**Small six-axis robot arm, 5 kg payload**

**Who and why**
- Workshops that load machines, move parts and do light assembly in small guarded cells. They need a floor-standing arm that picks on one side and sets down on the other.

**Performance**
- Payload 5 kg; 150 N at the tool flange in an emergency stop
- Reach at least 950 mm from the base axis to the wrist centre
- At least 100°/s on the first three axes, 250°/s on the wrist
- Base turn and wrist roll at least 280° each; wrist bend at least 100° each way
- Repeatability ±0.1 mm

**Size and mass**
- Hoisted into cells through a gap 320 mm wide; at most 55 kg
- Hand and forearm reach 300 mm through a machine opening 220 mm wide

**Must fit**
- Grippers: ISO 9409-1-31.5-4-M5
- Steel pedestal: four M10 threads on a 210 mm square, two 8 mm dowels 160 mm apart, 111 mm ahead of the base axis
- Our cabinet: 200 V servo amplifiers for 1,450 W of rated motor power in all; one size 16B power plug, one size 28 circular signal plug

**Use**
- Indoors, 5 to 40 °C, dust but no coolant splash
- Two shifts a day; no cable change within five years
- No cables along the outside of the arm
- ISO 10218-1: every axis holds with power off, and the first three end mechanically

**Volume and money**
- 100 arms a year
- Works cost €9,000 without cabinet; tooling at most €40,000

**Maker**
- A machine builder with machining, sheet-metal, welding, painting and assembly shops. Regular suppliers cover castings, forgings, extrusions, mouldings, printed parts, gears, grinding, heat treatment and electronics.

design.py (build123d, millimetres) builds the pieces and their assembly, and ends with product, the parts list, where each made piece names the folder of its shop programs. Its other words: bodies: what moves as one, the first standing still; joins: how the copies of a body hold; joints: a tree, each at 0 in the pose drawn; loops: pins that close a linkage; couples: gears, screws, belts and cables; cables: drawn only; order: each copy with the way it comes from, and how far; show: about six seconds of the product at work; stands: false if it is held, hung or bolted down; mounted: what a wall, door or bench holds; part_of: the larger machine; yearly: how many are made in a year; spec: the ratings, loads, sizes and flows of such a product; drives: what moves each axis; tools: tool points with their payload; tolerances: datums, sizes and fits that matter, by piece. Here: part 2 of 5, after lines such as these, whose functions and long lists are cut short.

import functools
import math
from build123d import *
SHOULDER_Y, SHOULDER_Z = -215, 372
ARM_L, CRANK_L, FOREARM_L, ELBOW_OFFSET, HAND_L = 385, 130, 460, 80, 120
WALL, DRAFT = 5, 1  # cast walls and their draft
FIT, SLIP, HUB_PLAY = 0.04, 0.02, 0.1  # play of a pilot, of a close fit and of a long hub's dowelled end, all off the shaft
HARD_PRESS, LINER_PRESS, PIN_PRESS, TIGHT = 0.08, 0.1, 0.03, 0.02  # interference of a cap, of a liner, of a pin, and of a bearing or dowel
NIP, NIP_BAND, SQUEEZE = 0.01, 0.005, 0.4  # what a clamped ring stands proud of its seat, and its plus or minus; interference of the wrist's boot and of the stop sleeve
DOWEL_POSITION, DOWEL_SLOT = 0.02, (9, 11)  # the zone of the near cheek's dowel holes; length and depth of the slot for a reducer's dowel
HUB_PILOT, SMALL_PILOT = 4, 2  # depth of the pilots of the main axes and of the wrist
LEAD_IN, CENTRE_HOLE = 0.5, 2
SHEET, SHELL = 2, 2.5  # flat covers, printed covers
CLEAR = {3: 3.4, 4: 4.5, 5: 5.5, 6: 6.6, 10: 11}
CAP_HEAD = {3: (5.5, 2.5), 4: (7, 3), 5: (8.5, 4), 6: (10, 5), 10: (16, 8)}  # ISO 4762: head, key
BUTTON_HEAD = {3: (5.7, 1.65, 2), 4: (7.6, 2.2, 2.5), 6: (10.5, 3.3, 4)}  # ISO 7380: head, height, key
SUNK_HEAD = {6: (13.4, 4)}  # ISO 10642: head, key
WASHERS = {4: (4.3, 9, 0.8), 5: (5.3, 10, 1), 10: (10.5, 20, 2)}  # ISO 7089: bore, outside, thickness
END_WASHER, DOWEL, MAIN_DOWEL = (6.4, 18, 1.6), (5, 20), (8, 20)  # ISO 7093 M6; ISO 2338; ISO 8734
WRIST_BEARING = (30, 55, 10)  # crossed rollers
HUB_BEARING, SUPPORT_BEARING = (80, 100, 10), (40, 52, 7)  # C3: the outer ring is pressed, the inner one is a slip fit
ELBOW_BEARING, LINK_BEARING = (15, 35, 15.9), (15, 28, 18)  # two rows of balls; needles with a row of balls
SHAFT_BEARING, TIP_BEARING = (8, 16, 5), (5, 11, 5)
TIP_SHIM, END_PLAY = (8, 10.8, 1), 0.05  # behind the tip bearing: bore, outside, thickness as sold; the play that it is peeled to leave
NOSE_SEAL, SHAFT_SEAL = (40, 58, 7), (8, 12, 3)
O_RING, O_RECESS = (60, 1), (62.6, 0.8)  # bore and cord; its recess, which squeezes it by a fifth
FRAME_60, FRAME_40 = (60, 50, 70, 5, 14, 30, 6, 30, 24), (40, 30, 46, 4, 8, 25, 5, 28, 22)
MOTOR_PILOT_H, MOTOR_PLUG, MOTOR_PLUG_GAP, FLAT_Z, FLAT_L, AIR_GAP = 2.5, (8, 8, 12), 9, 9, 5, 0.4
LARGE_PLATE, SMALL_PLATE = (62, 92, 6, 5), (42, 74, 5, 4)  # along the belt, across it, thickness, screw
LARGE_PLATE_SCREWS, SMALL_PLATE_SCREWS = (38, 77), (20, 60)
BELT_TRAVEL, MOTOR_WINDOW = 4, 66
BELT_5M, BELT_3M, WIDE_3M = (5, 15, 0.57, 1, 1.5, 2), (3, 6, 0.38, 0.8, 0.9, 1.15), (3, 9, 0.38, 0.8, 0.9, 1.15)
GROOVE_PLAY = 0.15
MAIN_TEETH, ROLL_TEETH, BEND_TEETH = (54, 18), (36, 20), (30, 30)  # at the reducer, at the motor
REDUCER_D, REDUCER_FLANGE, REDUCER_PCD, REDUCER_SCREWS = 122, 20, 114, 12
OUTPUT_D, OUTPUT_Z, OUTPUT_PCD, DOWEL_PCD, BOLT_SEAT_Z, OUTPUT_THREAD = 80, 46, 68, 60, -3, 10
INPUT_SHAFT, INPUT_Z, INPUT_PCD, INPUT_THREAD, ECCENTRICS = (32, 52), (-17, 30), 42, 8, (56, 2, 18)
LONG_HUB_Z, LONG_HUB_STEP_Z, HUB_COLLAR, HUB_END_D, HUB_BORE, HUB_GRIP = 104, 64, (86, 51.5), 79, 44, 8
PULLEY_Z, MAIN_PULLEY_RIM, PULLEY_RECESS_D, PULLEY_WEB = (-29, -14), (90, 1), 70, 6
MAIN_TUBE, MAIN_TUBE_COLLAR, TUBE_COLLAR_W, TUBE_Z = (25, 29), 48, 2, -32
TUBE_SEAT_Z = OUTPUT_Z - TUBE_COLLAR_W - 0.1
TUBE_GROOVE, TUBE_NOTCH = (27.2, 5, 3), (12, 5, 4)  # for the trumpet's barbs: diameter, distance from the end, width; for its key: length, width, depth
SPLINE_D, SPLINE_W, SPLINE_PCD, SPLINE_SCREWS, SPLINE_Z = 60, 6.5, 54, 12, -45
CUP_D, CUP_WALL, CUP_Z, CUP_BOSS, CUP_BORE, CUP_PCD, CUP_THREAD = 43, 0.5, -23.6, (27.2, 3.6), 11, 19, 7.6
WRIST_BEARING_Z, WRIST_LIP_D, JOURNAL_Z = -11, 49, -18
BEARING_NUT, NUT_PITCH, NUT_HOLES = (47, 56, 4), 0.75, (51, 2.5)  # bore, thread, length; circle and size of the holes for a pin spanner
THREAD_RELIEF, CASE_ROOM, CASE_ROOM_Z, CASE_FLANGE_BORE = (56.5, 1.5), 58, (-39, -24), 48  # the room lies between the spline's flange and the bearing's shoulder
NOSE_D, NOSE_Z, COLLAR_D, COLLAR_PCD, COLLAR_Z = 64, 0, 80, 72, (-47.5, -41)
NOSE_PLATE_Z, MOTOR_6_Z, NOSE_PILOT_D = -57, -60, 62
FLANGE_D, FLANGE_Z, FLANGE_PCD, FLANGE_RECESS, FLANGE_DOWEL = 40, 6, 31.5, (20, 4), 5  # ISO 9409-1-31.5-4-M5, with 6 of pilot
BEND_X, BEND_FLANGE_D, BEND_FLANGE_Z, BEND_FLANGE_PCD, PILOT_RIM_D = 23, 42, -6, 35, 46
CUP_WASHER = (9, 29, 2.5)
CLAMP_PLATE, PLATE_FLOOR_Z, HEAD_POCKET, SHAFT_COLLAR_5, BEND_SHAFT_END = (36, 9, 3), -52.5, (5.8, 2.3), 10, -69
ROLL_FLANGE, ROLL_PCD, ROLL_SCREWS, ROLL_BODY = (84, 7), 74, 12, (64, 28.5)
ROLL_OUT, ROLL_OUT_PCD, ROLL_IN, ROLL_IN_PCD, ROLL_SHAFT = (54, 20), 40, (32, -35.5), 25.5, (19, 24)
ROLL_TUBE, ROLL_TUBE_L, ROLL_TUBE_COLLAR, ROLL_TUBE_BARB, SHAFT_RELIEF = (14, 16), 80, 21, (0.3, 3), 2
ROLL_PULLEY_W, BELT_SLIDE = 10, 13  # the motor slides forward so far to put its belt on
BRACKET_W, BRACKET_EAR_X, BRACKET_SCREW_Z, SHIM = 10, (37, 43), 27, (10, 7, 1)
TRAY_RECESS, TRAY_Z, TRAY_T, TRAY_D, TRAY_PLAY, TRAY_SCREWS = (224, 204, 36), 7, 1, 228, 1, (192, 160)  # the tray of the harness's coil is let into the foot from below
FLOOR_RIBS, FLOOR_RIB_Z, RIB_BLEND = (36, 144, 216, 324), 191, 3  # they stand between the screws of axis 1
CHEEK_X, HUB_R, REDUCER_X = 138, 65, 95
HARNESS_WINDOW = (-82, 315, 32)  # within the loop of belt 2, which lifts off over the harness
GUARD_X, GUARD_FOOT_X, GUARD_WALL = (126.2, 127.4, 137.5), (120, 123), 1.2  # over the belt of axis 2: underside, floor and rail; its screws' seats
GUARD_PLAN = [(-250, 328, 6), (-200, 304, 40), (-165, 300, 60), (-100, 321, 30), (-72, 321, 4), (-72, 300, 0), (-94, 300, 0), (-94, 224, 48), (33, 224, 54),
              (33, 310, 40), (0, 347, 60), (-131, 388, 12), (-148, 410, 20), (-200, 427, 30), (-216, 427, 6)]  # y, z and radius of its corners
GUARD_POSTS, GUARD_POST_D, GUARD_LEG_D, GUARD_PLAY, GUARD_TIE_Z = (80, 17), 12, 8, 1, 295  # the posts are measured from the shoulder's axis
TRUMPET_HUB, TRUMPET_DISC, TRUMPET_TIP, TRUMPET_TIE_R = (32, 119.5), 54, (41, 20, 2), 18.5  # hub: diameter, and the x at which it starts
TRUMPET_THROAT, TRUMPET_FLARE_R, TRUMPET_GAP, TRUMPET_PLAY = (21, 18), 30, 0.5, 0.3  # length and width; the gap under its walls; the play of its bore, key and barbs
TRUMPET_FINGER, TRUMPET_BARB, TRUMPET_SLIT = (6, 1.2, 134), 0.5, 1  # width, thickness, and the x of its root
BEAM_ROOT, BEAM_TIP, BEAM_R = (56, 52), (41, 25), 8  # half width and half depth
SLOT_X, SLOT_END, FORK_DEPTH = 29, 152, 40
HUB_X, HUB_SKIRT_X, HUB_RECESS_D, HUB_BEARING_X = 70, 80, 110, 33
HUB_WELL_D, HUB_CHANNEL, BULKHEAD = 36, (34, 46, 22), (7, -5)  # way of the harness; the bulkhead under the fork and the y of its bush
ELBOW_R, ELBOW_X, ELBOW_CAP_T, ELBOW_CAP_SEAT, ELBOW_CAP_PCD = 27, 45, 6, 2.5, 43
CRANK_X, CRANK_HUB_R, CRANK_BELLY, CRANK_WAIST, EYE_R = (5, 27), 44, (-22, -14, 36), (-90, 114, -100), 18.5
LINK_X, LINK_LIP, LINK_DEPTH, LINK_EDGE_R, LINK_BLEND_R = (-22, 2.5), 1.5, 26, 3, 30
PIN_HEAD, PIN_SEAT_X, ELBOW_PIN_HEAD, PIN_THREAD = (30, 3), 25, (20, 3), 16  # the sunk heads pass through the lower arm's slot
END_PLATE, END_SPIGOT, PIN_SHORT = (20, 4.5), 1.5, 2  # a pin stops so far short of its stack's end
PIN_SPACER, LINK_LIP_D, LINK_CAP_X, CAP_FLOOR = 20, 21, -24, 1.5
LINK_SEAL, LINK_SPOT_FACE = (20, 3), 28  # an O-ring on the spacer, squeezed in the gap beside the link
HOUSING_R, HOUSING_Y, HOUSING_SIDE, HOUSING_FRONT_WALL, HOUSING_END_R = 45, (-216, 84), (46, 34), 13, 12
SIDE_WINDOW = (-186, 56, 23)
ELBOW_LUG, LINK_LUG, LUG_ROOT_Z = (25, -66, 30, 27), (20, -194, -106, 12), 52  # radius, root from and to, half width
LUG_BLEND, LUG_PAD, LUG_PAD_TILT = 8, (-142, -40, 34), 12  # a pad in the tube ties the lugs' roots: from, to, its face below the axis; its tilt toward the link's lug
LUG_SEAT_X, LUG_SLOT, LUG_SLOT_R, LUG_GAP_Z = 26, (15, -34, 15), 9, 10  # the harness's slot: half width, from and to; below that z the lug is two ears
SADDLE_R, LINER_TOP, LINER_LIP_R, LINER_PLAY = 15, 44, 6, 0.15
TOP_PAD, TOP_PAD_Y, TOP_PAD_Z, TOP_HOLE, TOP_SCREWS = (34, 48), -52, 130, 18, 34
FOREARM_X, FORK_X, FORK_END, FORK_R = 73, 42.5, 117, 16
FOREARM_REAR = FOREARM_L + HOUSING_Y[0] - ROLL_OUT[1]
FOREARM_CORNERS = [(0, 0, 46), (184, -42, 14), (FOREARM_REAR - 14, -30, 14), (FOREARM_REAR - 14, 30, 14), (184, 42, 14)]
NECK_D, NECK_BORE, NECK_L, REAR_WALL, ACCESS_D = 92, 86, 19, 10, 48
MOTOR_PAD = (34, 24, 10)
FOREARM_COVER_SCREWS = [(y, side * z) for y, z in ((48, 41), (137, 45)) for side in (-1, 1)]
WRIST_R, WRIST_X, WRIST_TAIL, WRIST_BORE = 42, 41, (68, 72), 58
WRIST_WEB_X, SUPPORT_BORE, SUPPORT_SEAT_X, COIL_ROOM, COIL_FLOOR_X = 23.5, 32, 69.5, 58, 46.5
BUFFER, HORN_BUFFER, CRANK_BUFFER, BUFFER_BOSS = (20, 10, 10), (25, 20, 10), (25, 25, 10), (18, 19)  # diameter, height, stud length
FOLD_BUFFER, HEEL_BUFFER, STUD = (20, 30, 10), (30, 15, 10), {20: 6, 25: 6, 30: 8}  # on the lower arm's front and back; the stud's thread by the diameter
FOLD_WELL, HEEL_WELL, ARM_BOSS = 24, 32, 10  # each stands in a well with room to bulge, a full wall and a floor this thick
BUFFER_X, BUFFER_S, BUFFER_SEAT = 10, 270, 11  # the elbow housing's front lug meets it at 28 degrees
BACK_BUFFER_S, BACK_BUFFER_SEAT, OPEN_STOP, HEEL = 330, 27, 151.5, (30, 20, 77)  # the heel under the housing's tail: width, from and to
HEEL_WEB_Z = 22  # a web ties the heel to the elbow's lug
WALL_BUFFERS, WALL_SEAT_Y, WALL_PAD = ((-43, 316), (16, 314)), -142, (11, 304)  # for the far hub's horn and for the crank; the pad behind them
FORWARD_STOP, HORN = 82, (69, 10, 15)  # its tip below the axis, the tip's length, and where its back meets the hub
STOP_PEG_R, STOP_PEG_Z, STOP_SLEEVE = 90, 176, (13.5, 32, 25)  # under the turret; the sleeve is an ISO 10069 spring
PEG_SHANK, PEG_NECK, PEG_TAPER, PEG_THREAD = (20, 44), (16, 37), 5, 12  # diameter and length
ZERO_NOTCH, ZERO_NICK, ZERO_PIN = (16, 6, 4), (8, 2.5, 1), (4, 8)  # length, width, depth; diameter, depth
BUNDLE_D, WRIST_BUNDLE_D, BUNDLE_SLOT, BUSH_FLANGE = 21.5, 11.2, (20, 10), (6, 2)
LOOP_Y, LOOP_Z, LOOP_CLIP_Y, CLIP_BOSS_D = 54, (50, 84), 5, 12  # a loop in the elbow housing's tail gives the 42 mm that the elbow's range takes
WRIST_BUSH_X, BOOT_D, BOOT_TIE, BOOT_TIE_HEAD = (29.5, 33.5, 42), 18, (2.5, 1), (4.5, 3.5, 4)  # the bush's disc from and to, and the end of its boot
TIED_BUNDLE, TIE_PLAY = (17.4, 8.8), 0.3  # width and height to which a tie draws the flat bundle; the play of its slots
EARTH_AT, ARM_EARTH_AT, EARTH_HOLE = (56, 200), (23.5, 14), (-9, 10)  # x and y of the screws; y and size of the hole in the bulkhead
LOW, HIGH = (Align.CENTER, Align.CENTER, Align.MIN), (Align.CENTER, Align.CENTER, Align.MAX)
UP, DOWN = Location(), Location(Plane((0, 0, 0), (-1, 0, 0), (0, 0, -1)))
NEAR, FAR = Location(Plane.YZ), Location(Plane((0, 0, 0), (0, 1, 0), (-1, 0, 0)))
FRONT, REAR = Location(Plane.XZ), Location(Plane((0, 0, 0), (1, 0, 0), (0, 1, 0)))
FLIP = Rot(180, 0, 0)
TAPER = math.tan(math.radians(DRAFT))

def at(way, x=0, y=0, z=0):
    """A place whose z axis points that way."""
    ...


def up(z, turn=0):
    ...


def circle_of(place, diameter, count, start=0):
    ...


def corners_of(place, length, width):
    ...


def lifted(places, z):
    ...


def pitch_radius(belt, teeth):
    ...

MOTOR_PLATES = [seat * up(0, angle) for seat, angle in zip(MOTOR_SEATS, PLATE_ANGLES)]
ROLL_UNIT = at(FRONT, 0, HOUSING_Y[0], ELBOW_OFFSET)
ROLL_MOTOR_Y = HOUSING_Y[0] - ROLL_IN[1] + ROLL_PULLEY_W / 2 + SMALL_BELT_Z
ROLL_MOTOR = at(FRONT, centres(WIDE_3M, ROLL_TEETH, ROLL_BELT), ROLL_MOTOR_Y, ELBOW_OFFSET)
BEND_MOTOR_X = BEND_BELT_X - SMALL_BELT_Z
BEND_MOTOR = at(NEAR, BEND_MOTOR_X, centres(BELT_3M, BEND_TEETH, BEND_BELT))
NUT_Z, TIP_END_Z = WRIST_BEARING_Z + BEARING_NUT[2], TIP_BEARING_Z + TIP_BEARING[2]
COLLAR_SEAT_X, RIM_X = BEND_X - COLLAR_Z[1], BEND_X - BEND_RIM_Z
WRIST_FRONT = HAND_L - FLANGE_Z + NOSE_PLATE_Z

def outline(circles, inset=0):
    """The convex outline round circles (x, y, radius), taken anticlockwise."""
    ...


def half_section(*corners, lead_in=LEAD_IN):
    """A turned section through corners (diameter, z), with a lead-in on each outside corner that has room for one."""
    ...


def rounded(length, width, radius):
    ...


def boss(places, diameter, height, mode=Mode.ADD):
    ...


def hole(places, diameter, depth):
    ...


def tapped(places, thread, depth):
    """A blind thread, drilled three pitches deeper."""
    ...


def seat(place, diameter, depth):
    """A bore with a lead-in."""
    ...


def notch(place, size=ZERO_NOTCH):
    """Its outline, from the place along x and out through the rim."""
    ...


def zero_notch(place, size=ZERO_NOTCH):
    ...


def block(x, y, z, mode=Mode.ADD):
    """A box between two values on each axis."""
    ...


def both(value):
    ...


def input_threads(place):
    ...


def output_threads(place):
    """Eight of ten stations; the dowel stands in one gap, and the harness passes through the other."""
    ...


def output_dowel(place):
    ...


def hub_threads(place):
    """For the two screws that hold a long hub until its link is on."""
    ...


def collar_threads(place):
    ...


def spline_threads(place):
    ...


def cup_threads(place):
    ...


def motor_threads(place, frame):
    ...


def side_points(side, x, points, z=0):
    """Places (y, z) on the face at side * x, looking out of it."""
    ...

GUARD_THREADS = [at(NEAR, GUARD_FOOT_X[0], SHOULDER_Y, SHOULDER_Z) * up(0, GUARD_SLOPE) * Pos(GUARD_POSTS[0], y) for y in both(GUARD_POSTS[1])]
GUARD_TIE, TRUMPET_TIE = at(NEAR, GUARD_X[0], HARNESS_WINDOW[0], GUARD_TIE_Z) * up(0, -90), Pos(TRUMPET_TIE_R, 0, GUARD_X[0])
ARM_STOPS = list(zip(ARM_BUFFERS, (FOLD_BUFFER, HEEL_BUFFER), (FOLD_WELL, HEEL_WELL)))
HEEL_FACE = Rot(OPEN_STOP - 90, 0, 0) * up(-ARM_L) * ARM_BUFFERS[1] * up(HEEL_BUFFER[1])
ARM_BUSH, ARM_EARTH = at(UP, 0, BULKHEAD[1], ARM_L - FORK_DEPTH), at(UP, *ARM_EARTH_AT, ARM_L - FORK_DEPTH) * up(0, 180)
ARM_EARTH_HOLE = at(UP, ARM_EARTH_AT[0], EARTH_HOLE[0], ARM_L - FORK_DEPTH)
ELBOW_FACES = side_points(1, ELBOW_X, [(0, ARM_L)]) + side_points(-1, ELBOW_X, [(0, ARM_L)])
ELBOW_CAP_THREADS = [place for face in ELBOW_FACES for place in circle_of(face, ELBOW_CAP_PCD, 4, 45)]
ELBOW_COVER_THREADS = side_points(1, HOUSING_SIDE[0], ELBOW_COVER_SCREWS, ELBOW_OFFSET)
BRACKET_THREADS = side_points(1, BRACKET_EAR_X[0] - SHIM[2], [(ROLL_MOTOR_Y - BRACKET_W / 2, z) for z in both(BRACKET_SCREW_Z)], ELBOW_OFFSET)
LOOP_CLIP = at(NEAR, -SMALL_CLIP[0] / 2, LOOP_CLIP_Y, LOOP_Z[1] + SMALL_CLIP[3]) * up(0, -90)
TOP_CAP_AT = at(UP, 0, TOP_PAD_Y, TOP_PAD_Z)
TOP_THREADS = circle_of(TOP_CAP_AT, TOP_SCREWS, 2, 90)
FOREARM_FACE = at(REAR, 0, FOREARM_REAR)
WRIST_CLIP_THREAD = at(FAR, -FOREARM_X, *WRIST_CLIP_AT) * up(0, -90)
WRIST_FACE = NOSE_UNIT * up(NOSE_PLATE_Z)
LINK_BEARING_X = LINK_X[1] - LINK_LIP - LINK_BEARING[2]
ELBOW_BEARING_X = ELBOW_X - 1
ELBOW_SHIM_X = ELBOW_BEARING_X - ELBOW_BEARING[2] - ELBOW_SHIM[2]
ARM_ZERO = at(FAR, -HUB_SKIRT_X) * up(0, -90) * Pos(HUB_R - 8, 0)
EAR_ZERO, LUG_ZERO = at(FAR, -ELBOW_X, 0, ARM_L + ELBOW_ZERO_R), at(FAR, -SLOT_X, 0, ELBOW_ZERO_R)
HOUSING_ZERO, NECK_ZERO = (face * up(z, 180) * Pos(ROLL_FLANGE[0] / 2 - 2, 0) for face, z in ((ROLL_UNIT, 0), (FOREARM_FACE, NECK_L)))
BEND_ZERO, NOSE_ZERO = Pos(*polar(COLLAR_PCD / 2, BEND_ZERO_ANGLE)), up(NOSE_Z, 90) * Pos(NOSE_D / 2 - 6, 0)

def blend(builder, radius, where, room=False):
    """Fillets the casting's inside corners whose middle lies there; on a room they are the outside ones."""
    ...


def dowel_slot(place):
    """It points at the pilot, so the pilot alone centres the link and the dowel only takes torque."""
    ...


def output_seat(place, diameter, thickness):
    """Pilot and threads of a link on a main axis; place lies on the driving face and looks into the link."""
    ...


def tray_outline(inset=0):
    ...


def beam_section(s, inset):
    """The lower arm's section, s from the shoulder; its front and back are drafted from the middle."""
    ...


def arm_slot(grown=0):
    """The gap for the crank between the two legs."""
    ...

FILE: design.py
@functools.cache
def arm_skin():
    with BuildPart() as skin:
        loft([beam_section(0, 0), beam_section(ARM_L, 0)], ruled=True)
        revolve(NEAR * half_section((0, -HUB_SKIRT_X), (2 * (HUB_R - TAPER * HUB_SKIRT_X) + 1, -HUB_SKIRT_X), (2 * HUB_R + 1, 0),
                                    (2 * (HUB_R - TAPER * HUB_X) + 1, HUB_X), (0, HUB_X)), Axis.X)
        revolve(at(NEAR, z=ARM_L) * half_section((0, -ELBOW_X), (2 * ELBOW_R, -ELBOW_X), (2 * (ELBOW_R + TAPER * ELBOW_X), 0), (2 * ELBOW_R, ELBOW_X), (0, ELBOW_X)),
                Axis((0, 0, ARM_L), (1, 0, 0)))
        blend(skin, 6, lambda p: 0 < p.Z < HUB_R + 5)
        face, (tip, length, back) = WALL_SEAT_Y - HORN_BUFFER[1] - SHOULDER_Y, HORN
        with BuildSketch(Plane(Rot(-FORWARD_STOP, 0, 0) * NEAR)):  # the horn, drawn as it meets its buffer
            Polygon((back, 0), (back, 6 - HUB_R), (face - length, -tip), (face, -tip), (face, 0), align=None)
        extrude(amount=-BEAM_ROOT[0], taper=DRAFT)
    return skin.part


@functools.cache
def arm_room():
    """The hollow of the beam and both legs, with the harness's way from the near hub."""
    with BuildPart() as room:
        loft([beam_section(HUB_R - 3, WALL), beam_section(ARM_L - FORK_DEPTH - BULKHEAD[0], WALL)], ruled=True)
        add(arm_slot(WALL), mode=Mode.SUBTRACT)
        block(HUB_CHANNEL[:2], both(HUB_CHANNEL[2] / 2), (0, HUB_R + 10))
        boss([at(NEAR, SLOT_X - 1)], HUB_WELL_D, REDUCER_X - OUTPUT_Z - SLOT_X + 2)
        for place, (_, height, _), well in ARM_STOPS:
            hole([place * up(height)], well + 2 * WALL, height + ARM_BOSS)
        blend(room, RIB_BLEND, lambda p: p.Y < 0 and math.hypot(p.X - BUFFER_X, p.Z - BUFFER_S) < FOLD_WELL, room=True)
        block(both(SLOT_X), both(HUB_R), (ARM_L - FORK_DEPTH, ARM_L + FORK_DEPTH))
        boss([ARM_BUSH * FLIP], HARNESS_WINDOW[2], BULKHEAD[0] + 1)
    return room.part


def make_lower_arm():
    output = REDUCER_X - OUTPUT_Z
    with BuildPart() as arm:
        add(arm_skin())
        add(arm_slot(), mode=Mode.SUBTRACT)
        add(arm_room(), mode=Mode.SUBTRACT)
        hole([at(NEAR, HUB_X)], HUB_RECESS_D, HUB_X - output - HUB_PILOT)
        output_seat(at(FAR, output), OUTPUT_D, output - SLOT_X)
        extrude(dowel_slot(at(FAR, output)), DOWEL_SLOT[1], mode=Mode.SUBTRACT)
        hole([at(FAR, -HUB_SKIRT_X)], REDUCER_D + 1.5, HUB_SKIRT_X - HUB_X)
        hole([at(FAR, -HUB_X)], HUB_RECESS_D, HUB_X - HUB_BEARING_X - HUB_BEARING[2])
        seat(at(FAR, -HUB_BEARING_X - HUB_BEARING[2]), HUB_BEARING[1] - TIGHT, HUB_BEARING[2])
        hole([at(FAR, -HUB_BEARING_X)], HUB_BEARING[1] - 6, HUB_BEARING_X - SLOT_X)
        for face in ELBOW_FACES:
            seat(face, ELBOW_BEARING[1] - TIGHT, ELBOW_X - SLOT_X)
        tapped(ELBOW_CAP_THREADS, 3, 7)
        for place, (diameter, height, _), well in ARM_STOPS:
            hole([place], STUD[diameter], ARM_BOSS)
            boss([place], well, height, Mode.SUBTRACT)
        hole([ARM_EARTH], 4, BULKHEAD[0])
        hole([ARM_EARTH_HOLE], EARTH_HOLE[1], BULKHEAD[0])
        hole([EAR_ZERO], ZERO_PIN[0], ELBOW_X - SLOT_X)
        zero_notch(ARM_ZERO)
    return arm.part


@functools.cache
def housing_skin():
    side_x, side_z = HOUSING_SIDE
    with BuildPart() as skin:
        section = outline([(0, 0, HOUSING_R), (side_x - 1, 1.5 - side_z, 1.5), (side_x - 1, side_z - 1.5, 1.5)])
        extrude(at(FRONT, 0, HOUSING_Y[1], ELBOW_OFFSET) * section, HOUSING_Y[1] - HOUSING_Y[0])
        with Locations(at(REAR, 0, HOUSING_Y[1] - HOUSING_END_R, ELBOW_OFFSET)):  # the tail is turned off to a cone
            Cylinder(2 * HOUSING_R, HOUSING_END_R, align=LOW, mode=Mode.SUBTRACT)
            Cone(HOUSING_R - 1, HOUSING_R - HOUSING_END_R, HOUSING_END_R, align=LOW)
        split(bisect_by=Plane(at(FAR, side_x)))
        for (radius, front, back, half), y, x in ((ELBOW_LUG, 0, 0), (LINK_LUG, -CRANK_L, sum(CRANK_X) / 2)):
            with BuildPart(mode=Mode.PRIVATE) as lug:
                extrude(at(NEAR, x) * outline([(y, 0, radius), (back - 2, LUG_ROOT_Z, 2), (front + 2, LUG_ROOT_Z, 2)]), 2 * half, both=True)
                extrude(at(DOWN, x, y, 2 * LUG_ROOT_Z) * rounded(2 * (half + TAPER * 2 * LUG_ROOT_Z), 2 * CRANK_L, 4), 3 * LUG_ROOT_Z, taper=DRAFT, mode=Mode.INTERSECT)
            add(lug.part)
        extrude(TOP_CAP_AT * up(-15) * rounded(TOP_PAD[0] + 1, TOP_PAD[1] + 1, 6), 15, taper=2)
        blend(skin, LUG_BLEND, lambda p: 0 < p.Z < LUG_ROOT_Z and p.Y < ELBOW_LUG[2] + 5)
        blend(skin, 2, lambda p: p.Z > TOP_PAD_Z - 12)
        with BuildPart(mode=Mode.PRIVATE) as heel:
            plan = at(DOWN, 0, sum(HEEL[1:]) / 2, LUG_ROOT_Z) * rounded(HEEL[0], HEEL[2] - HEEL[1], 4)
            extrude(plan, LUG_ROOT_Z - 4, taper=DRAFT)
            split(bisect_by=Plane(HEEL_FACE))
            extrude(plan, LUG_ROOT_Z - HEEL_WEB_Z, taper=DRAFT)
        add(heel.part)
    return skin.part


@functools.cache
def housing_room():
    with BuildPart() as room:
        boss([ROLL_UNIT * up(-HOUSING_FRONT_WALL) * FLIP], 2 * (HOUSING_R - WALL), HOUSING_Y[1] - HOUSING_Y[0] - HOUSING_FRONT_WALL - WALL)
        chamfer(room.edges().sort_by(Axis.Y)[-1], HOUSING_END_R - 2)
        fillet(room.edges().filter_by(GeomType.CIRCLE), 3)
        front, back, face = LUG_PAD
        with BuildSketch(Plane(up(ELBOW_OFFSET) * Rot(0, -LUG_PAD_TILT, 0) * at(NEAR, 0, (front + back) / 2, -face))):
            Trapezoid(back - front, HOUSING_R - WALL - face, 30, align=(Align.CENTER, Align.MAX))
        extrude(amount=HOUSING_R, both=True, mode=Mode.SUBTRACT)
        extrude(at(NEAR, 0, sum(SIDE_WINDOW[:2]) / 2, ELBOW_OFFSET) * rounded(SIDE_WINDOW[1] - SIDE_WINDOW[0], 2 * SIDE_WINDOW[2], 8), HOUSING_SIDE[0])
        hole([LOOP_CLIP], CLIP_BOSS_D, HOUSING_R)
    return room.part


def lug_slot(inset=0):
    """The way of the harness through the elbow's lug, on the floor of the gap between its ears."""
    half, front, back = LUG_SLOT
    return Pos(0, (front + back) / 2, LUG_GAP_Z) * rounded(2 * (half - inset), back - front - 2 * inset, LUG_SLOT_R - inset)


def bracket_seat():
    """The floor on which the ears of motor 4's bracket slide."""
    middle = at(NEAR, BRACKET_EAR_X[0] - SHIM[2], ROLL_MOTOR_Y + (BELT_SLIDE - BRACKET_W) / 2, ELBOW_OFFSET)
    return middle * rounded(BRACKET_W + BELT_SLIDE + 6, 2 * BRACKET_SCREW_Z + 8, 3.2)


def make_elbow_housing():
    with BuildPart() as housing:
        add(housing_skin())
        add(housing_room(), mode=Mode.SUBTRACT)
        block(both(LUG_SLOT[0]), both(2 * ELBOW_LUG[0]), (-ELBOW_LUG[0] - 1, LUG_GAP_Z), Mode.SUBTRACT)
        extrude(lug_slot(), LINER_TOP - LUG_GAP_Z, mode=Mode.SUBTRACT)
        seat(ROLL_UNIT, ROLL_BODY[0], HOUSING_FRONT_WALL + 1)
        tapped(circle_of(ROLL_UNIT, ROLL_PCD, ROLL_SCREWS), 3, 7.5)
        boss([at(NEAR, LUG_SEAT_X), at(FAR, -LUG_SEAT_X)], ELBOW_BEARING[1] + 2, 3, Mode.SUBTRACT)
        boss([at(FAR, CRANK_X[0], -CRANK_L)], LINK_SPOT_FACE, 3, Mode.SUBTRACT)
        boss([at(NEAR, PIN_SEAT_X, -CRANK_L)], PIN_HEAD[0] + 1, 5, Mode.SUBTRACT)
        seat(at(NEAR, LUG_SEAT_X), ELBOW_BEARING[0], 2 * LUG_SEAT_X)
        seat(at(NEAR, PIN_SEAT_X, -CRANK_L), LINK_BEARING[0], PIN_SEAT_X - CRANK_X[0])
        tapped(ELBOW_COVER_THREADS, 3, 8)
        extrude(bracket_seat(), HOUSING_SIDE[0], mode=Mode.SUBTRACT)
        tapped(BRACKET_THREADS, 3, 8.5)
        tapped([LOOP_CLIP], 5, 11.5)
        hole([LUG_ZERO], *ZERO_PIN)
        zero_notch(HOUSING_ZERO)
        hole([TOP_CAP_AT], TOP_HOLE, 12)
        tapped(TOP_THREADS, 3, 6)
    return housing.part


def fork_gap(grown=0):
    with BuildPart() as gap:
        extrude(Pos(0, FORK_END - CRANK_L) * rounded(2 * (FORK_X + grown), 2 * (CRANK_L + grown), FORK_R + grown), FOREARM_X, both=True)
    return gap.part


@functools.cache
def forearm_skin():
    with BuildPart() as skin:
        extrude(NEAR * outline(FOREARM_CORNERS), FOREARM_X, taper=DRAFT)
        mirror(about=Plane.YZ)
        boss([FOREARM_FACE * up(-REAR_WALL - 8)], NECK_D, NECK_L + REAR_WALL + 8)
        blend(skin, 2, lambda p: p.Y > FOREARM_CORNERS[1][0])
    return skin.part

@functools.cache
def forearm_room():
    with BuildPart() as room:
        extrude(NEAR * outline(FOREARM_CORNERS, WALL + 1), FOREARM_X, both=True)
        block(both(NECK_D / 2), (FOREARM_REAR - REAR_WALL, FOREARM_REAR), both(NECK_D), Mode.SUBTRACT)
        add(fork_gap(WALL), mode=Mode.SUBTRACT)
        boss([at(NEAR, -FOREARM_X)], 2 * FOREARM_CORNERS[0][2], 2 * FOREARM_X, Mode.SUBTRACT)
        for side in both(1):
            hole(side_points(side, FOREARM_X, FOREARM_COVER_SCREWS), 11, FOREARM_X - FORK_X)
            y = BEND_MOTOR.position.Y
            block((BEND_MOTOR_X - MOTOR_PAD[2], BEND_MOTOR_X), (y - MOTOR_PAD[0] / 2, y + MOTOR_PAD[0] / 2), (side * MOTOR_PAD[1], side * FOREARM_X), Mode.SUBTRACT)
        hole([WRIST_CLIP_THREAD], CLIP_BOSS_D, FOREARM_X - FORK_X)
        boss([at(REAR, 0, FORK_END - 1)], ACCESS_D, WALL + 2)  # for the key to the screws of axis 4
    return room.part


def make_forearm():
    with BuildPart() as forearm:
        add(forearm_skin())
        add(fork_gap(), mode=Mode.SUBTRACT)
        add(forearm_room(), mode=Mode.SUBTRACT)
        hole([FOREARM_FACE * up(NECK_L)], NECK_BORE, NECK_L - SMALL_PILOT)
        seat(FOREARM_FACE * up(SMALL_PILOT), ROLL_OUT[0], SMALL_PILOT)
        hole([FOREARM_FACE], ROLL_SHAFT[1] + 2, SHAFT_RELIEF)
        hole([FOREARM_FACE], ROLL_TUBE[1], REAR_WALL)
        hole(circle_of(FOREARM_FACE, ROLL_OUT_PCD, ROLL_SCREWS), CLEAR[3], REAR_WALL)
        for face, x in ((NEAR, COLLAR_SEAT_X), (FAR, -SUPPORT_SEAT_X)):
            boss([at(face, x)], COLLAR_D + 1, FOREARM_X, Mode.SUBTRACT)
            seat(at(face, x), NOSE_D, abs(x) - FORK_X)
            tapped(collar_threads(at(face, x)), 4, 11)
        hole(corners_of(BEND_MOTOR, *SMALL_PLATE_SCREWS), 4, MOTOR_PAD[2])
        for side in both(1):
            tapped(side_points(side, FOREARM_X, FOREARM_COVER_SCREWS), 3, 8)
        tapped([WRIST_CLIP_THREAD], 5, 11.5)
        hole([at(FAR, -SUPPORT_SEAT_X) * BEND_ZERO], ZERO_PIN[0], SUPPORT_SEAT_X - FORK_X)
        zero_notch(NECK_ZERO)
    return forearm.part


@functools.cache
def wrist_skin():
    with BuildPart() as skin:
        boss([at(REAR)], *WRIST_TAIL)
        fillet(skin.edges().sort_by(Axis.Y)[-1], 14)
        boss([at(NEAR, -WRIST_X)], 2 * WRIST_R, 2 * WRIST_X)
        boss([WRIST_FACE * FLIP], COLLAR_D, WRIST_FRONT)
        blend(skin, 3, lambda p: p.Y > 0)
    return skin.part


@functools.cache
def wrist_room():
    with BuildPart() as room:
        boss([WRIST_FACE * FLIP], WRIST_BORE, WRIST_FRONT + WRIST_TAIL[1] - WALL)
        fillet(room.edges().sort_by(Axis.Y)[-1], 9)
        boss([at(NEAR, WRIST_WEB_X)], NOSE_D + 12, WRIST_X, Mode.SUBTRACT)  # web for axis 5
    return room.part


def make_wrist_housing():
    web = BEND_X - BEND_FLANGE_Z
    with BuildPart() as wrist:
        add(wrist_skin())
        add(wrist_room(), mode=Mode.SUBTRACT)
        seat(WRIST_FACE, NOSE_PILOT_D, NOSE_PLATE_Z - MOTOR_6_Z + 1)
        tapped(collar_threads(WRIST_FACE), 4, 11)
        hole([at(NEAR, WRIST_X)], NOSE_D + 2, WRIST_X - web)
        boss([at(NEAR, web)], PILOT_RIM_D, SMALL_PILOT)
        seat(at(NEAR, web + SMALL_PILOT), BEND_FLANGE_D, SMALL_PILOT)
        hole(circle_of(at(NEAR, web), BEND_FLANGE_PCD, 6, 30), CLEAR[3], web - WRIST_WEB_X)
        seat(at(FAR, -WRIST_X), SUPPORT_BEARING[1] - TIGHT, SUPPORT_BEARING[2])
        hole([at(FAR, -WRIST_X)], SUPPORT_BEARING[1] - 4, WRIST_X - 10)
        boss([at(FAR, WRIST_WEB_X)], BEND_FLANGE_D, WRIST_WEB_X, Mode.SUBTRACT)
        hole([at(FAR, -WRIST_X) * BEND_ZERO], *ZERO_PIN)
    return wrist.part


# ---------------------------------------------------------------- hub, stop pin, and the liners and guard of the harness


def ring_of(bore, outside, length, lead_in=0.3):
    with BuildPart() as ring:
        revolve(half_section((bore, 0), (outside, 0), (outside, length), (bore, length), lead_in=lead_in))
    return ring.part


def make_long_hub():
    """It sits over the output of axis 3, and its journal carries the lower arm's far side."""
    (collar, collar_z), journal, end = HUB_COLLAR, HUB_BEARING[0] - SLIP, HUB_END_D - HUB_PLAY
    with BuildPart() as hub:
        revolve(half_section((HUB_BORE, OUTPUT_Z), (OUTPUT_D, OUTPUT_Z), (OUTPUT_D, OUTPUT_Z - HUB_PILOT), (collar, OUTPUT_Z - HUB_PILOT), (collar, collar_z), (journal, collar_z),
                             (journal, LONG_HUB_STEP_Z - 2), (end, LONG_HUB_STEP_Z), (end, LONG_HUB_Z), (HUB_BORE, LONG_HUB_Z)))
        hole(output_threads(up(LONG_HUB_Z)), CLEAR[6], LONG_HUB_Z - OUTPUT_Z)
        hole(hub_threads(up(LONG_HUB_Z)), CLEAR[5], LONG_HUB_Z - OUTPUT_Z)
        hole(hub_threads(up(LONG_HUB_Z)), CAP_HEAD[5][0] + 1, LONG_HUB_Z - OUTPUT_Z - HUB_GRIP)
        hole(output_dowel(up(LONG_HUB_Z)), MAIN_DOWEL[0] - TIGHT, MAIN_DOWEL[1] / 2)
        extrude(dowel_slot(up(OUTPUT_Z)), DOWEL_SLOT[1], mode=Mode.SUBTRACT)
    return hub.part


def make_stop_pin():
    """Of soft steel: an overrun of axis 1 at full speed bends its neck by some 15 mm at 8.5 kN at most, which spares both castings.
    A bent pin is pulled by its thread and renewed."""
    (shank_d, shank_l), (neck, neck_l), tip = PEG_SHANK, PEG_NECK, PEG_NECK[1] + STOP_SLEEVE[2]
    with BuildPart() as peg:
        revolve(half_section((0, -shank_l), (shank_d + PIN_PRESS, -shank_l), (shank_d + PIN_PRESS, 0), (neck, PEG_TAPER), (neck, neck_l),
                             (STOP_SLEEVE[0] + SQUEEZE, neck_l), (STOP_SLEEVE[0] + SQUEEZE, tip), (0, tip)))
        tapped([up(tip)], 6, PEG_THREAD)
    return peg.part


def tube(size, collar, grip, length, *barb):
    """A liner for the harness; its collar stands on z = 0, and it is tight only in its seat."""
    bore, outside = size
    tight, free = outside + LINER_PRESS, outside - 0.1
    with BuildPart() as liner:
        revolve(half_section((bore + 2, -TUBE_COLLAR_W), (collar, -TUBE_COLLAR_W), (collar, 0), (tight, 0), (tight, grip), *barb, (free, grip + ROLL_TUBE_BARB[1]),
                             (free, length), (bore, length), (bore, 0)))
    return liner.part


def tube_notch():
    return notch(up(TUBE_SEAT_Z - TUBE_Z, 180) * Pos((sum(MAIN_TUBE) / 2 - TUBE_NOTCH[0]) / 2, 0), TUBE_NOTCH)


def make_main_tube():
    """The turret or the lower arm shuts its collar into the reducer's output; on axis 2 its free end carries the trumpet."""
    length, (groove_d, groove_z, groove_w) = TUBE_SEAT_Z - TUBE_Z, TUBE_GROOVE
    with BuildPart() as liner:
        add(tube(MAIN_TUBE, MAIN_TUBE_COLLAR, TUBE_SEAT_Z - INPUT_Z[1] - 1, length))
        add(up(length - groove_z - groove_w) * ring_of(groove_d, MAIN_TUBE_COLLAR, groove_w, 0), mode=Mode.SUBTRACT)
        extrude(tube_notch(), -TUBE_NOTCH[2], mode=Mode.SUBTRACT)
    return liner.part


def make_roll_tube():
    """Its barb catches behind the forearm's rear wall."""
    grip = REAR_WALL - SHAFT_RELIEF + 0.1
    return tube(ROLL_TUBE, ROLL_TUBE_COLLAR, grip, ROLL_TUBE_L, (ROLL_TUBE[1] + 2 * ROLL_TUBE_BARB[0], grip))


def make_elbow_liner():
    """It lines the lug's slot and both ears; the harness bends over its saddle, and the pin's tube holds it in."""
    half, front, _ = LUG_SLOT
    with BuildPart() as passage:
        with BuildSketch(Plane.YZ) as side:
            Rectangle(CRANK_L, CRANK_L)
            with Locations((front + SHELL, LUG_GAP_Z - LINER_LIP_R)):
                Rectangle(CRANK_L, CRANK_L, align=(Align.MAX, Align.MIN), mode=Mode.SUBTRACT)
            fillet(side.vertices().sort_by_distance((0, 0, 0))[0], LINER_LIP_R)
        extrude(amount=half - SHELL, both=True)
        fillet([edge for edge in passage.edges().filter_by(Plane.YZ) if -CRANK_L / 2 < edge.center().Y < 0 < edge.center().Z < CRANK_L / 2], LUG_SLOT_R - SHELL)
        with BuildSketch(Plane.YZ) as saddle:
            Rectangle(2 * SADDLE_R, LINER_TOP, align=(Align.CENTER, Align.MIN))
            fillet(saddle.vertices().group_by(Axis.Y)[-1].sort_by(Axis.X)[0], SADDLE_R)
            fillet(saddle.vertices().group_by(Axis.Y)[-1].sort_by(Axis.X)[-1], SHELL)
            Circle(SADDLE_R)
        extrude(amount=half, both=True, mode=Mode.SUBTRACT)
    with BuildPart() as liner:
        extrude(NEAR * outline([(0, 0, ELBOW_R), (front - 1, LUG_GAP_Z - 3, 4)]), half - LINER_PLAY, both=True)
        split(bisect_by=Plane(at(DOWN, z=LUG_GAP_Z)))
        extrude(lug_slot(LINER_PLAY), LINER_TOP - LUG_GAP_Z)
        add(passage.part, mode=Mode.SUBTRACT)
        hole([at(NEAR, half, z=z) for z in (0, LINER_TOP - SADDLE_R - 1)], PIN_SPACER + 2 * LINER_PLAY, 2 * half)
    return liner.part


def tie_slots(place):
    """Through a floor whose underside lies there, with room for the tie's head above it; the leads run along x."""
    (width, thickness), (head_w, head_t, _), floor = BOOT_TIE, BOOT_TIE_HEAD, GUARD_X[1] - GUARD_X[0]
    with Locations(*[place * Pos(0, y) for y in both((TIED_BUNDLE[0] + thickness + TIE_PLAY) / 2)]):
        Box(width + 2 * TIE_PLAY, thickness + TIE_PLAY, GUARD_X[2] - GUARD_X[0], align=LOW, mode=Mode.SUBTRACT)
    with Locations(place * Pos(0, (head_t + TIE_PLAY) / 2, floor)):
        Box(head_w + 2 * TIE_PLAY, TIED_BUNDLE[0] + head_t + TIE_PLAY, GUARD_X[2] - GUARD_X[1], align=LOW, mode=Mode.SUBTRACT)


def make_pulley_guard():
    """A tray over the belt of axis 2, in which the harness's loop swings. It is open at the axis and at the window, so it comes off with the leads in place."""
    (under, floor, rail), (foot, seat_x), (window_y, window_z, _) = GUARD_X, GUARD_FOOT_X, HARNESS_WINDOW
    axis, opening, heads = at(NEAR, floor, SHOULDER_Y, SHOULDER_Z), TRUMPET_DISC + 2 * GUARD_PLAY, LARGE_PLATE[2] + WASHERS[5][2] + LARGE_PLATE[3]
    legs, leg_l = corners_of(MOTOR_PLATES[1] * up(heads), *LARGE_PLATE_SCREWS), under - REDUCER_X - heads
    with BuildSketch() as plan:
        Polygon(*[corner[:2] for corner in GUARD_PLAN], align=None)
        for y, z, radius in GUARD_PLAN:
            if radius:
                fillet(plan.vertices().sort_by_distance((y, z, 0))[0], radius)
    with BuildPart() as guard:
        extrude(at(NEAR, under) * plan.sketch, rail - under)
        extrude(at(NEAR, floor) * offset(plan.sketch, -GUARD_WALL, kind=Kind.INTERSECTION, mode=Mode.PRIVATE), rail - floor, mode=Mode.SUBTRACT)
        block((floor, rail), [window_y + y for y in both(BUNDLE_SLOT[0] / 2)], (GUARD_TIE_Z, window_z), Mode.SUBTRACT)
        seat(axis, opening, floor - under)
        boss([axis], opening + 2 * LEAD_IN, rail - floor, Mode.SUBTRACT)
        tie_slots(GUARD_TIE)
        boss(GUARD_THREADS, GUARD_POST_D, under - foot)
        for place in lifted(GUARD_THREADS, floor - foot):
            seat(place, BUTTON_HEAD[4][0] + 1, floor - seat_x)
        hole(lifted(GUARD_THREADS, floor - foot), CLEAR[4], floor - foot)
        boss(legs, GUARD_LEG_D, leg_l)  # they stand on the heads of the motor plate's screws and hold the floor off the motor's pulley
        boss(legs, GUARD_LEG_D - 2 * GUARD_WALL, leg_l, Mode.SUBTRACT)
    return guard.part


def make_cable_trumpet():
    """It is keyed and snapped on to the tube of axis 2 and swings the harness's loop, so nothing twists in the tube; x runs along its throat."""
    (under, floor, rail), (hub_d, start), (throat_l, throat_w), (tip_x, tip_y, tip_r) = GUARD_X, TRUMPET_HUB, TRUMPET_THROAT, TRUMPET_TIP
    (finger_w, finger_t, root), tube_d, end, top = TRUMPET_FINGER, MAIN_TUBE[1] - 0.1, REDUCER_X - TUBE_Z, rail - TRUMPET_GAP
    bore, inside, barb, catch = tube_d + TRUMPET_PLAY, hub_d - 2 * finger_t, tube_d - 2 * TRUMPET_BARB, end - TUBE_GROOVE[1] - TRUMPET_PLAY
    with BuildSketch() as throat:
        with Locations((throat_l, 0)):
            Rectangle(TRUMPET_FLARE_R, throat_w + 2 * TRUMPET_FLARE_R, align=(Align.MIN, Align.CENTER))
        with Locations(*[(throat_l, y) for y in both(throat_w / 2 + TRUMPET_FLARE_R)]):
            Circle(TRUMPET_FLARE_R, mode=Mode.SUBTRACT)
        Rectangle(throat_l, throat_w, align=(Align.MIN, Align.CENTER))
    with BuildSketch() as walls:
        add(outline([(0, 0, hub_d / 2), (tip_x, -tip_y, tip_r), (tip_x, tip_y, tip_r)]))
        add(throat.sketch, mode=Mode.SUBTRACT)
        fillet([v for v in walls.vertices() if v.X > tip_x + tip_r / 2 and abs(v.Y) < tip_y - 0.5], tip_r)
    with BuildPart() as fingers:
        revolve(half_section((inside, start), (hub_d, start), (hub_d, root), (inside, root), (inside, catch), (barb, catch), (barb, catch - TRUMPET_BARB), lead_in=0))
        block(both(finger_w / 2), both(hub_d), (start, root), Mode.INTERSECT)
    with BuildPart() as trumpet:
        extrude(up(floor) * walls.sketch, top - floor)
        add(up(floor) * ring_of(TRUMPET_DISC, 2 * TRUMPET_DISC, TRUMPET_GAP, 0), mode=Mode.SUBTRACT)
        boss([up(under)], TRUMPET_DISC, floor - under)
        boss([up(start)], hub_d, under - start)
        seat(up(start) * FLIP, bore, end - start)
        hole([up(top)], MAIN_TUBE[0] + 1, top - end)
        with BuildSketch(Plane.XY.offset(end)):  # the lip that rests on the tube's end stops at the throat
            Circle(bore / 2)
            add(throat.sketch, mode=Mode.INTERSECT)
        extrude(amount=floor - end, mode=Mode.SUBTRACT)
        block((-bore / 2 - TRUMPET_GAP, -(MAIN_TUBE[0] + 1) / 2), both((TUBE_NOTCH[1] - TRUMPET_PLAY) / 2), (end - TUBE_NOTCH[2] + TRUMPET_PLAY, end))  # key
        block(both(finger_w / 2 + TRUMPET_SLIT), both(hub_d / 2 + TRUMPET_SLIT), (start, root), Mode.SUBTRACT)
        add(fingers.part)
        tie_slots(TRUMPET_TIE)
    return trumpet.part


def make_coil_tray():
    """The harness's coil slides on it as axis 1 winds it, and stays in the base when the robot is lifted."""
    with BuildSketch() as plan:
        add(tray_outline(TRAY_PLAY))
        Circle(TRAY_D / 2)
    with BuildPart() as tray:
        extrude(plan.sketch, TRAY_T)
        hole(corners_of(up(TRAY_T), *TRAY_SCREWS), CLEAR[4], TRAY_T)
    return tray.part


# ---------------------------------------------------------------- belt drives


def tip_radius(belt, teeth):
    return pitch_radius(belt, teeth) - belt[2]


def pulley_profile(belt, teeth):
    """HTD grooves, the first on the x axis."""
    tip, radius = tip_radius(belt, teeth), belt[4] + GROOVE_PLAY
    middle = tip - belt[5] + belt[4]
    with BuildSketch() as profile:
        Circle(tip)
        with PolarLocations(middle + radius, teeth):
            SlotCenterToCenter(2 * radius, 2 * radius, mode=Mode.SUBTRACT)
    return profile.sketch


def make_main_pulley():
    """It slides into the hanging belt with its open side first; its rim then keeps the belt on."""
    back, front = PULLEY_Z
    with BuildPart() as pulley:
        extrude(up(back) * pulley_profile(BELT_5M, MAIN_TEETH[0]), front - back)
        boss([up(back) * FLIP], *MAIN_PULLEY_RIM)
        seat(up(front), INPUT_SHAFT[1], front - INPUT_Z[0])
        boss([up(INPUT_Z[0] - PULLEY_WEB) * FLIP], PULLEY_RECESS_D, front - back, Mode.SUBTRACT)
        hole([up(INPUT_Z[0])], INPUT_SHAFT[0], PULLEY_WEB)
        hole(input_threads(up(INPUT_Z[0])), CLEAR[4], PULLEY_WEB)
    return pulley.part


def make_roll_pulley():
    with BuildPart() as pulley:
        extrude(pulley_profile(WIDE_3M, ROLL_TEETH[0]), ROLL_PULLEY_W)
        boss([up(ROLL_PULLEY_W)], ROLL_SHAFT[0] - FIT, SMALL_PILOT)
        hole([up(ROLL_PULLEY_W + SMALL_PILOT)], ROLL_TUBE[1] + 1, ROLL_PULLEY_W + SMALL_PILOT)
        hole(circle_of(up(ROLL_PULLEY_W), ROLL_IN_PCD, 6), CLEAR[3], ROLL_PULLEY_W)
    return pulley.part


def slots(places, length, width):
    with BuildSketch() as sketch:
        with Locations(*[place.position for place in places]):
            SlotCenterToCenter(length, width)
    return sketch.sketch


def motor_plate(size, screws, frame):
    """It slides along its slots; a spring scale pulls the motor to the belt's tension while its screws are tightened."""
    length, width, thickness, screw = size
    with BuildPart() as plate:
        extrude(rounded(length, width, 4), thickness)
        extrude(slots(corners_of(UP, *screws), BELT_TRAVEL, CLEAR[screw]), thickness, mode=Mode.SUBTRACT)
        hole([up(thickness)], frame[1], thickness)
        hole(circle_of(up(thickness), frame[2], 4, 45), frame[3], thickness)
    return plate.part


def make_large_motor_plate():
    return motor_plate(LARGE_PLATE, LARGE_PLATE_SCREWS, FRAME_60)


def make_small_motor_plate():
    return motor_plate(SMALL_PLATE, SMALL_PLATE_SCREWS, FRAME_40)


def bracket_profile():
    with BuildSketch() as profile:
        Rectangle(FRAME_40[0] + 4, FRAME_40[0] + 4)
        with Locations((sum(BRACKET_EAR_X) / 2 - ROLL_MOTOR.position.X, 0)):
            Rectangle(BRACKET_EAR_X[1] - BRACKET_EAR_X[0], 2 * BRACKET_SCREW_Z + 7)
        fillet([v for v in profile.vertices() if abs(v.X) > FRAME_40[0] / 2], 5)
        fillet([v for v in profile.vertices() if 0 < v.X < FRAME_40[0] / 4 and abs(v.Y) < BRACKET_SCREW_Z], 3.2)
        with Locations(*[(BRACKET_EAR_X[0] - ROLL_MOTOR.position.X - 3.2, y) for y in both(FRAME_40[0] / 2 + 2)]):  # reliefs under the ears
            Circle(3.2, mode=Mode.SUBTRACT)
    return profile.sketch


def bracket_screws():
    return [at(NEAR, BRACKET_EAR_X[1] - ROLL_MOTOR.position.X, y, BRACKET_W / 2) for y in both(BRACKET_SCREW_Z)]


def make_roll_motor_bracket():
    """Shims under its ears set the belt's tension."""
    with BuildPart() as bracket:
        extrude(bracket_profile(), BRACKET_W)
        hole([up(BRACKET_W)], FRAME_40[1], BRACKET_W)
        hole(motor_threads(up(BRACKET_W, 90), FRAME_40), FRAME_40[3], BRACKET_W)
        hole(bracket_screws(), CLEAR[3], BRACKET_EAR_X[1] - BRACKET_EAR_X[0])
    return bracket.part


# ---------------------------------------------------------------- linkage


def crank_profile():
    return outline([(-CRANK_L, 0, EYE_R), CRANK_BELLY, (0, 0, CRANK_HUB_R), CRANK_WAIST])


def make_crank():
    """The hub of axis 3 enters it at z = 0."""
    width, pin_seat = CRANK_X[1] - CRANK_X[0], Pos(-CRANK_L, 0, PIN_SEAT_X - CRANK_X[0])
    with BuildPart() as crank:
        extrude(crank_profile(), width)
        chamfer(crank.edges().filter_by(Plane.XY), LEAD_IN)
        output_seat(up(HUB_PILOT), HUB_END_D, width - HUB_PILOT)
        boss(output_dowel(up(HUB_PILOT)), MAIN_DOWEL[0], MAIN_DOWEL[1] / 2 + 1, Mode.SUBTRACT)
        hole([up(width)], HUB_BORE, width)
        boss([pin_seat], PIN_HEAD[0] + 1, PIN_HEAD[1], Mode.SUBTRACT)
        seat(pin_seat, LINK_BEARING[0], width)
    return crank.part


def link_profile():
    with BuildSketch() as profile:
        with Locations((ARM_L / 2, 0)):
            Rectangle(ARM_L, LINK_DEPTH)
        with Locations((0, 0), (ARM_L, 0)):
            Circle(EYE_R)
        fillet([v for v in profile.vertices() if abs(abs(v.Y) - LINK_DEPTH / 2) < 0.01], LINK_BLEND_R)
    return profile.sketch


def make_link():
    """The bearings go in from z = 0."""
    width = LINK_X[1] - LINK_X[0]
    with BuildPart() as link:
        extrude(link_profile(), width)
        fillet(link.edges().filter_by(Plane.XY), LINK_EDGE_R)
        for x in (0, ARM_L):
            seat(Pos(x, 0, 0) * FLIP, LINK_BEARING[1] - TIGHT, width - LINK_LIP)
            hole([Pos(x, 0, width)], LINK_LIP_D, LINK_LIP)
    return link.part


def pin(journal, head, grip, *seat_corners):
    """The head bears on z = 0; the end plate draws the stack tight, so the pin stops short of it."""
    end = PIN_SHORT - grip
    with BuildPart() as part:
        revolve(half_section((0, end), (journal, end), *seat_corners, (head[0], 0), head, (0, head[1])))
        tapped([up(end) * FLIP], 6, PIN_THREAD)
    return part.part


def make_link_pin():
    """It is pressed into the crank or the lug; the bearing slides on."""
    journal, tight, seat_l = LINK_BEARING[0] - SLIP, LINK_BEARING[0] + PIN_PRESS, PIN_SEAT_X - CRANK_X[0]
    return pin(journal, PIN_HEAD, PIN_SEAT_X - LINK_BEARING_X, (journal, -seat_l - 1), (tight, -seat_l), (tight, 0))


def make_elbow_pin():
    journal = ELBOW_BEARING[0] - SLIP
    return pin(journal, ELBOW_PIN_HEAD, 2 * ELBOW_BEARING_X, (journal, 0))


def make_end_plate():
    """It bears on the inner ring at z = 0, and its spigot centres it there."""
    (outside, thickness), spigot, head = END_PLATE, LINK_BEARING[0] - HUB_PLAY, SUNK_HEAD[6][0]
    with BuildPart() as plate:
        revolve(half_section((CLEAR[6], -END_SPIGOT), (spigot, -END_SPIGOT), (spigot, 0), (outside, 0), (outside, thickness), (head, thickness),
                             (CLEAR[6], thickness - (head - CLEAR[6]) / 2), lead_in=0.3))
    return plate.part


def make_elbow_tube():
    """It stands between the lug's ears, so that the pin's clamp doesn't bend them."""
    return ring_of(ELBOW_BEARING[0] + 0.1, PIN_SPACER, 2 * LUG_SLOT[0])


def make_link_spacer():
    return ring_of(LINK_BEARING[0] + 0.1, PIN_SPACER, CRANK_X[0] - LINK_X[1] + LINK_LIP)


def make_elbow_spacer():
    return ring_of(ELBOW_BEARING[0] + 0.1, PIN_SPACER, ELBOW_SHIM_X - LUG_SEAT_X)


def make_link_cap():
    """It shuts the bearing's grease in; at an overhaul it is pierced, pulled and renewed."""
    outside, length = LINK_BEARING[1] - TIGHT + HARD_PRESS, LINK_BEARING_X - LINK_CAP_X
    with BuildPart() as cap:
        revolve(half_section((0, 0), (outside, 0), (outside, length), (LINK_BEARING[1] - 4, length), (LINK_BEARING[1] - 4, CAP_FLOOR), (0, CAP_FLOOR)))
    return cap.part


def make_elbow_cap():
    """Its spigot bears on the bearing's outer ring; the pin's end lies in its recess."""
    spigot, length, floor = ELBOW_BEARING[1] - TIGHT - FIT, ELBOW_X - ELBOW_BEARING_X, ELBOW_CAP_T - CAP_FLOOR
    with BuildPart() as cap:
        revolve(half_section((0, floor), (spigot - 5, floor), (spigot - 5, -length), (spigot, -length), (spigot, 0), (2 * ELBOW_R, 0), (2 * ELBOW_R, ELBOW_CAP_T), (0, ELBOW_CAP_T)))
        screws = circle_of(up(ELBOW_CAP_T), ELBOW_CAP_PCD, 4, 45)
        hole(screws, CLEAR[3], ELBOW_CAP_T)
        hole(screws, CAP_HEAD[3][0] + 0.5, ELBOW_CAP_T - ELBOW_CAP_SEAT)
    return cap.part


# ---------------------------------------------------------------- wrist


def gear_case(*mouth):
    """Case of a cup set. The circular spline is screwed to its inner flange; the crossed roller bearing goes in from the front,
    where a threaded ring clamps it. mouth runs from the outside's top to that thread."""
    tight, thread, shoulder = WRIST_BEARING[1] - TIGHT, BEARING_NUT[1], WRIST_BEARING_Z - WRIST_BEARING[2]
    (relief, relief_w), (flange, room_top) = THREAD_RELIEF, CASE_ROOM_Z
    with BuildPart() as case:
        revolve(half_section((SPLINE_D, COLLAR_Z[0]), (COLLAR_D, COLLAR_Z[0]), (COLLAR_D, COLLAR_Z[1]), (NOSE_D - FIT, COLLAR_Z[1]), *mouth,
                             (thread, NUT_Z), (thread, WRIST_BEARING_Z), (relief, WRIST_BEARING_Z), (relief, WRIST_BEARING_Z - relief_w), (tight, WRIST_BEARING_Z - relief_w),
                             (tight, shoulder), (WRIST_LIP_D, shoulder), (WRIST_LIP_D, room_top), (CASE_ROOM, room_top), (CASE_ROOM, flange),
                             (CASE_FLANGE_BORE, flange), (CASE_FLANGE_BORE, SPLINE_Z), (SPLINE_D, SPLINE_Z), lead_in=0.4))
        hole(collar_threads(up(COLLAR_Z[1])), CLEAR[4], COLLAR_Z[1] - COLLAR_Z[0])
        hole(spline_threads(up(flange)), 3, flange - SPLINE_Z)
    return case.part


def make_nose():
    with BuildPart() as nose:
        add(gear_case((NOSE_D - FIT, NOSE_Z), (NOSE_SEAL[1], NOSE_Z), (NOSE_SEAL[1], NUT_Z)))
        zero_notch(NOSE_ZERO, ZERO_NICK)
    return nose.part


def make_bend_case():
    return gear_case((NOSE_D - FIT, NUT_Z))

def spanner_holes():
    return circle_of(up(BEARING_NUT[2]), NUT_HOLES[0], 4)


def make_bearing_nut():
    """M56 x 0.75; it bears on the outer ring at z = 0."""
    with BuildPart() as nut:
        add(ring_of(*BEARING_NUT, lead_in=LEAD_IN))
        hole(spanner_holes(), NUT_HOLES[1], NUT_HOLES[1])
    return nut.part


def flange_threads():
    return circle_of(up(FLANGE_Z), FLANGE_PCD, 4, 45)


def make_tool_flange():
    """ISO 9409-1-31.5-4-M5."""
    recess, floor, journal = FLANGE_RECESS[0], FLANGE_Z - FLANGE_RECESS[1], WRIST_BEARING[0] + TIGHT / 2
    with BuildPart() as flange:
        revolve(half_section((0, JOURNAL_Z), (journal, JOURNAL_Z), (journal, WRIST_BEARING_Z), (FLANGE_D, WRIST_BEARING_Z), (FLANGE_D, FLANGE_Z), (recess, FLANGE_Z), (recess, floor), (0, floor)))
        tapped(flange_threads(), 5, 7)
        hole([Pos(0, FLANGE_PCD / 2, FLANGE_Z)], FLANGE_DOWEL, 6)
        tapped([up(floor)], 6, 6)  # for a puller
        tapped(cup_threads(up(JOURNAL_Z) * FLIP), 5, CUP_THREAD)
    return flange.part


def make_bend_flange():
    """The tip bearing slides in its bore against the shim, and takes the wave generator's pull into the cup."""
    bore, floor, journal = TIP_BEARING[1] + SLIP / 2, TIP_END_Z + TIP_SHIM[2], WRIST_BEARING[0] + TIGHT / 2
    with BuildPart() as flange:
        revolve(half_section((0, floor), (bore, floor), (bore, JOURNAL_Z), (journal, JOURNAL_Z), (journal, WRIST_BEARING_Z),
                             (BEND_FLANGE_D - FIT, WRIST_BEARING_Z), (BEND_FLANGE_D - FIT, BEND_FLANGE_Z), (0, BEND_FLANGE_Z), lead_in=0.3))
        hole(circle_of(up(BEND_FLANGE_Z), BEND_FLANGE_PCD, 6, 30), 3, BEND_FLANGE_Z - WRIST_BEARING_Z)
        tapped(cup_threads(up(JOURNAL_Z) * FLIP), 5, CUP_THREAD)
    return flange.part


def make_clamp_plate():
    """It centres the flexspline in the bearing. Its spigot is ground to suit the split inner ring, so that it nips the ring and then seats on the flange."""
    outside, bore, pilot = CLAMP_PLATE
    ring, top = WRIST_BEARING_Z - WRIST_BEARING[2], JOURNAL_Z - NIP
    with BuildPart() as plate:
        revolve(half_section((bore, CUP_Z - pilot), (CUP_BORE - SLIP, CUP_Z - pilot), (CUP_BORE - SLIP, CUP_Z), (outside, CUP_Z), (outside, ring),
                             (WRIST_BEARING[0] - SLIP / 2, ring), (WRIST_BEARING[0] - SLIP / 2, top), (bore, top), lead_in=0.3))
        hole(cup_threads(up(top)), CLEAR[5], top - CUP_Z)
    return plate.part


def make_cup_washer():
    """It spreads the screws' load over the flexspline's boss."""
    with BuildPart() as washer:
        add(ring_of(*CUP_WASHER, lead_in=0))
        hole(cup_threads(up(CUP_WASHER[2])), CLEAR[5], CUP_WASHER[2])
    return washer.part


def spline_pilot():
    """Corners from the rim of a plate, past the O-ring's recess, down the bore that centres it on the circular spline."""
    recess, depth = O_RECESS
    return [(COLLAR_D, COLLAR_Z[0]), (recess, COLLAR_Z[0]), (recess, COLLAR_Z[0] - depth), (SPLINE_D, COLLAR_Z[0] - depth), (SPLINE_D, PLATE_FLOOR_Z)]


def make_nose_plate():
    """Its web holds the lip seal that keeps the grease out of motor 6."""
    (shaft, seal, width), web = SHAFT_SEAL, MOTOR_6_Z + MOTOR_PILOT_H + 0.5
    with BuildPart() as plate:
        revolve(half_section((FRAME_40[1], MOTOR_6_Z), (NOSE_PILOT_D - FIT, MOTOR_6_Z), (NOSE_PILOT_D - FIT, NOSE_PLATE_Z), (COLLAR_D, NOSE_PLATE_Z), *spline_pilot(),
                             (seal, PLATE_FLOOR_Z), (seal, PLATE_FLOOR_Z - width), (shaft + 2, PLATE_FLOOR_Z - width), (shaft + 2, web), (FRAME_40[1], web), lead_in=0.3))
        hole(collar_threads(up(COLLAR_Z[0])), CLEAR[4], COLLAR_Z[0] - NOSE_PLATE_Z)
        hole(spline_threads(up(PLATE_FLOOR_Z)), *HEAD_POCKET)
        hole(motor_threads(up(PLATE_FLOOR_Z, 90), FRAME_40), 4, PLATE_FLOOR_Z - MOTOR_6_Z)
    return plate.part
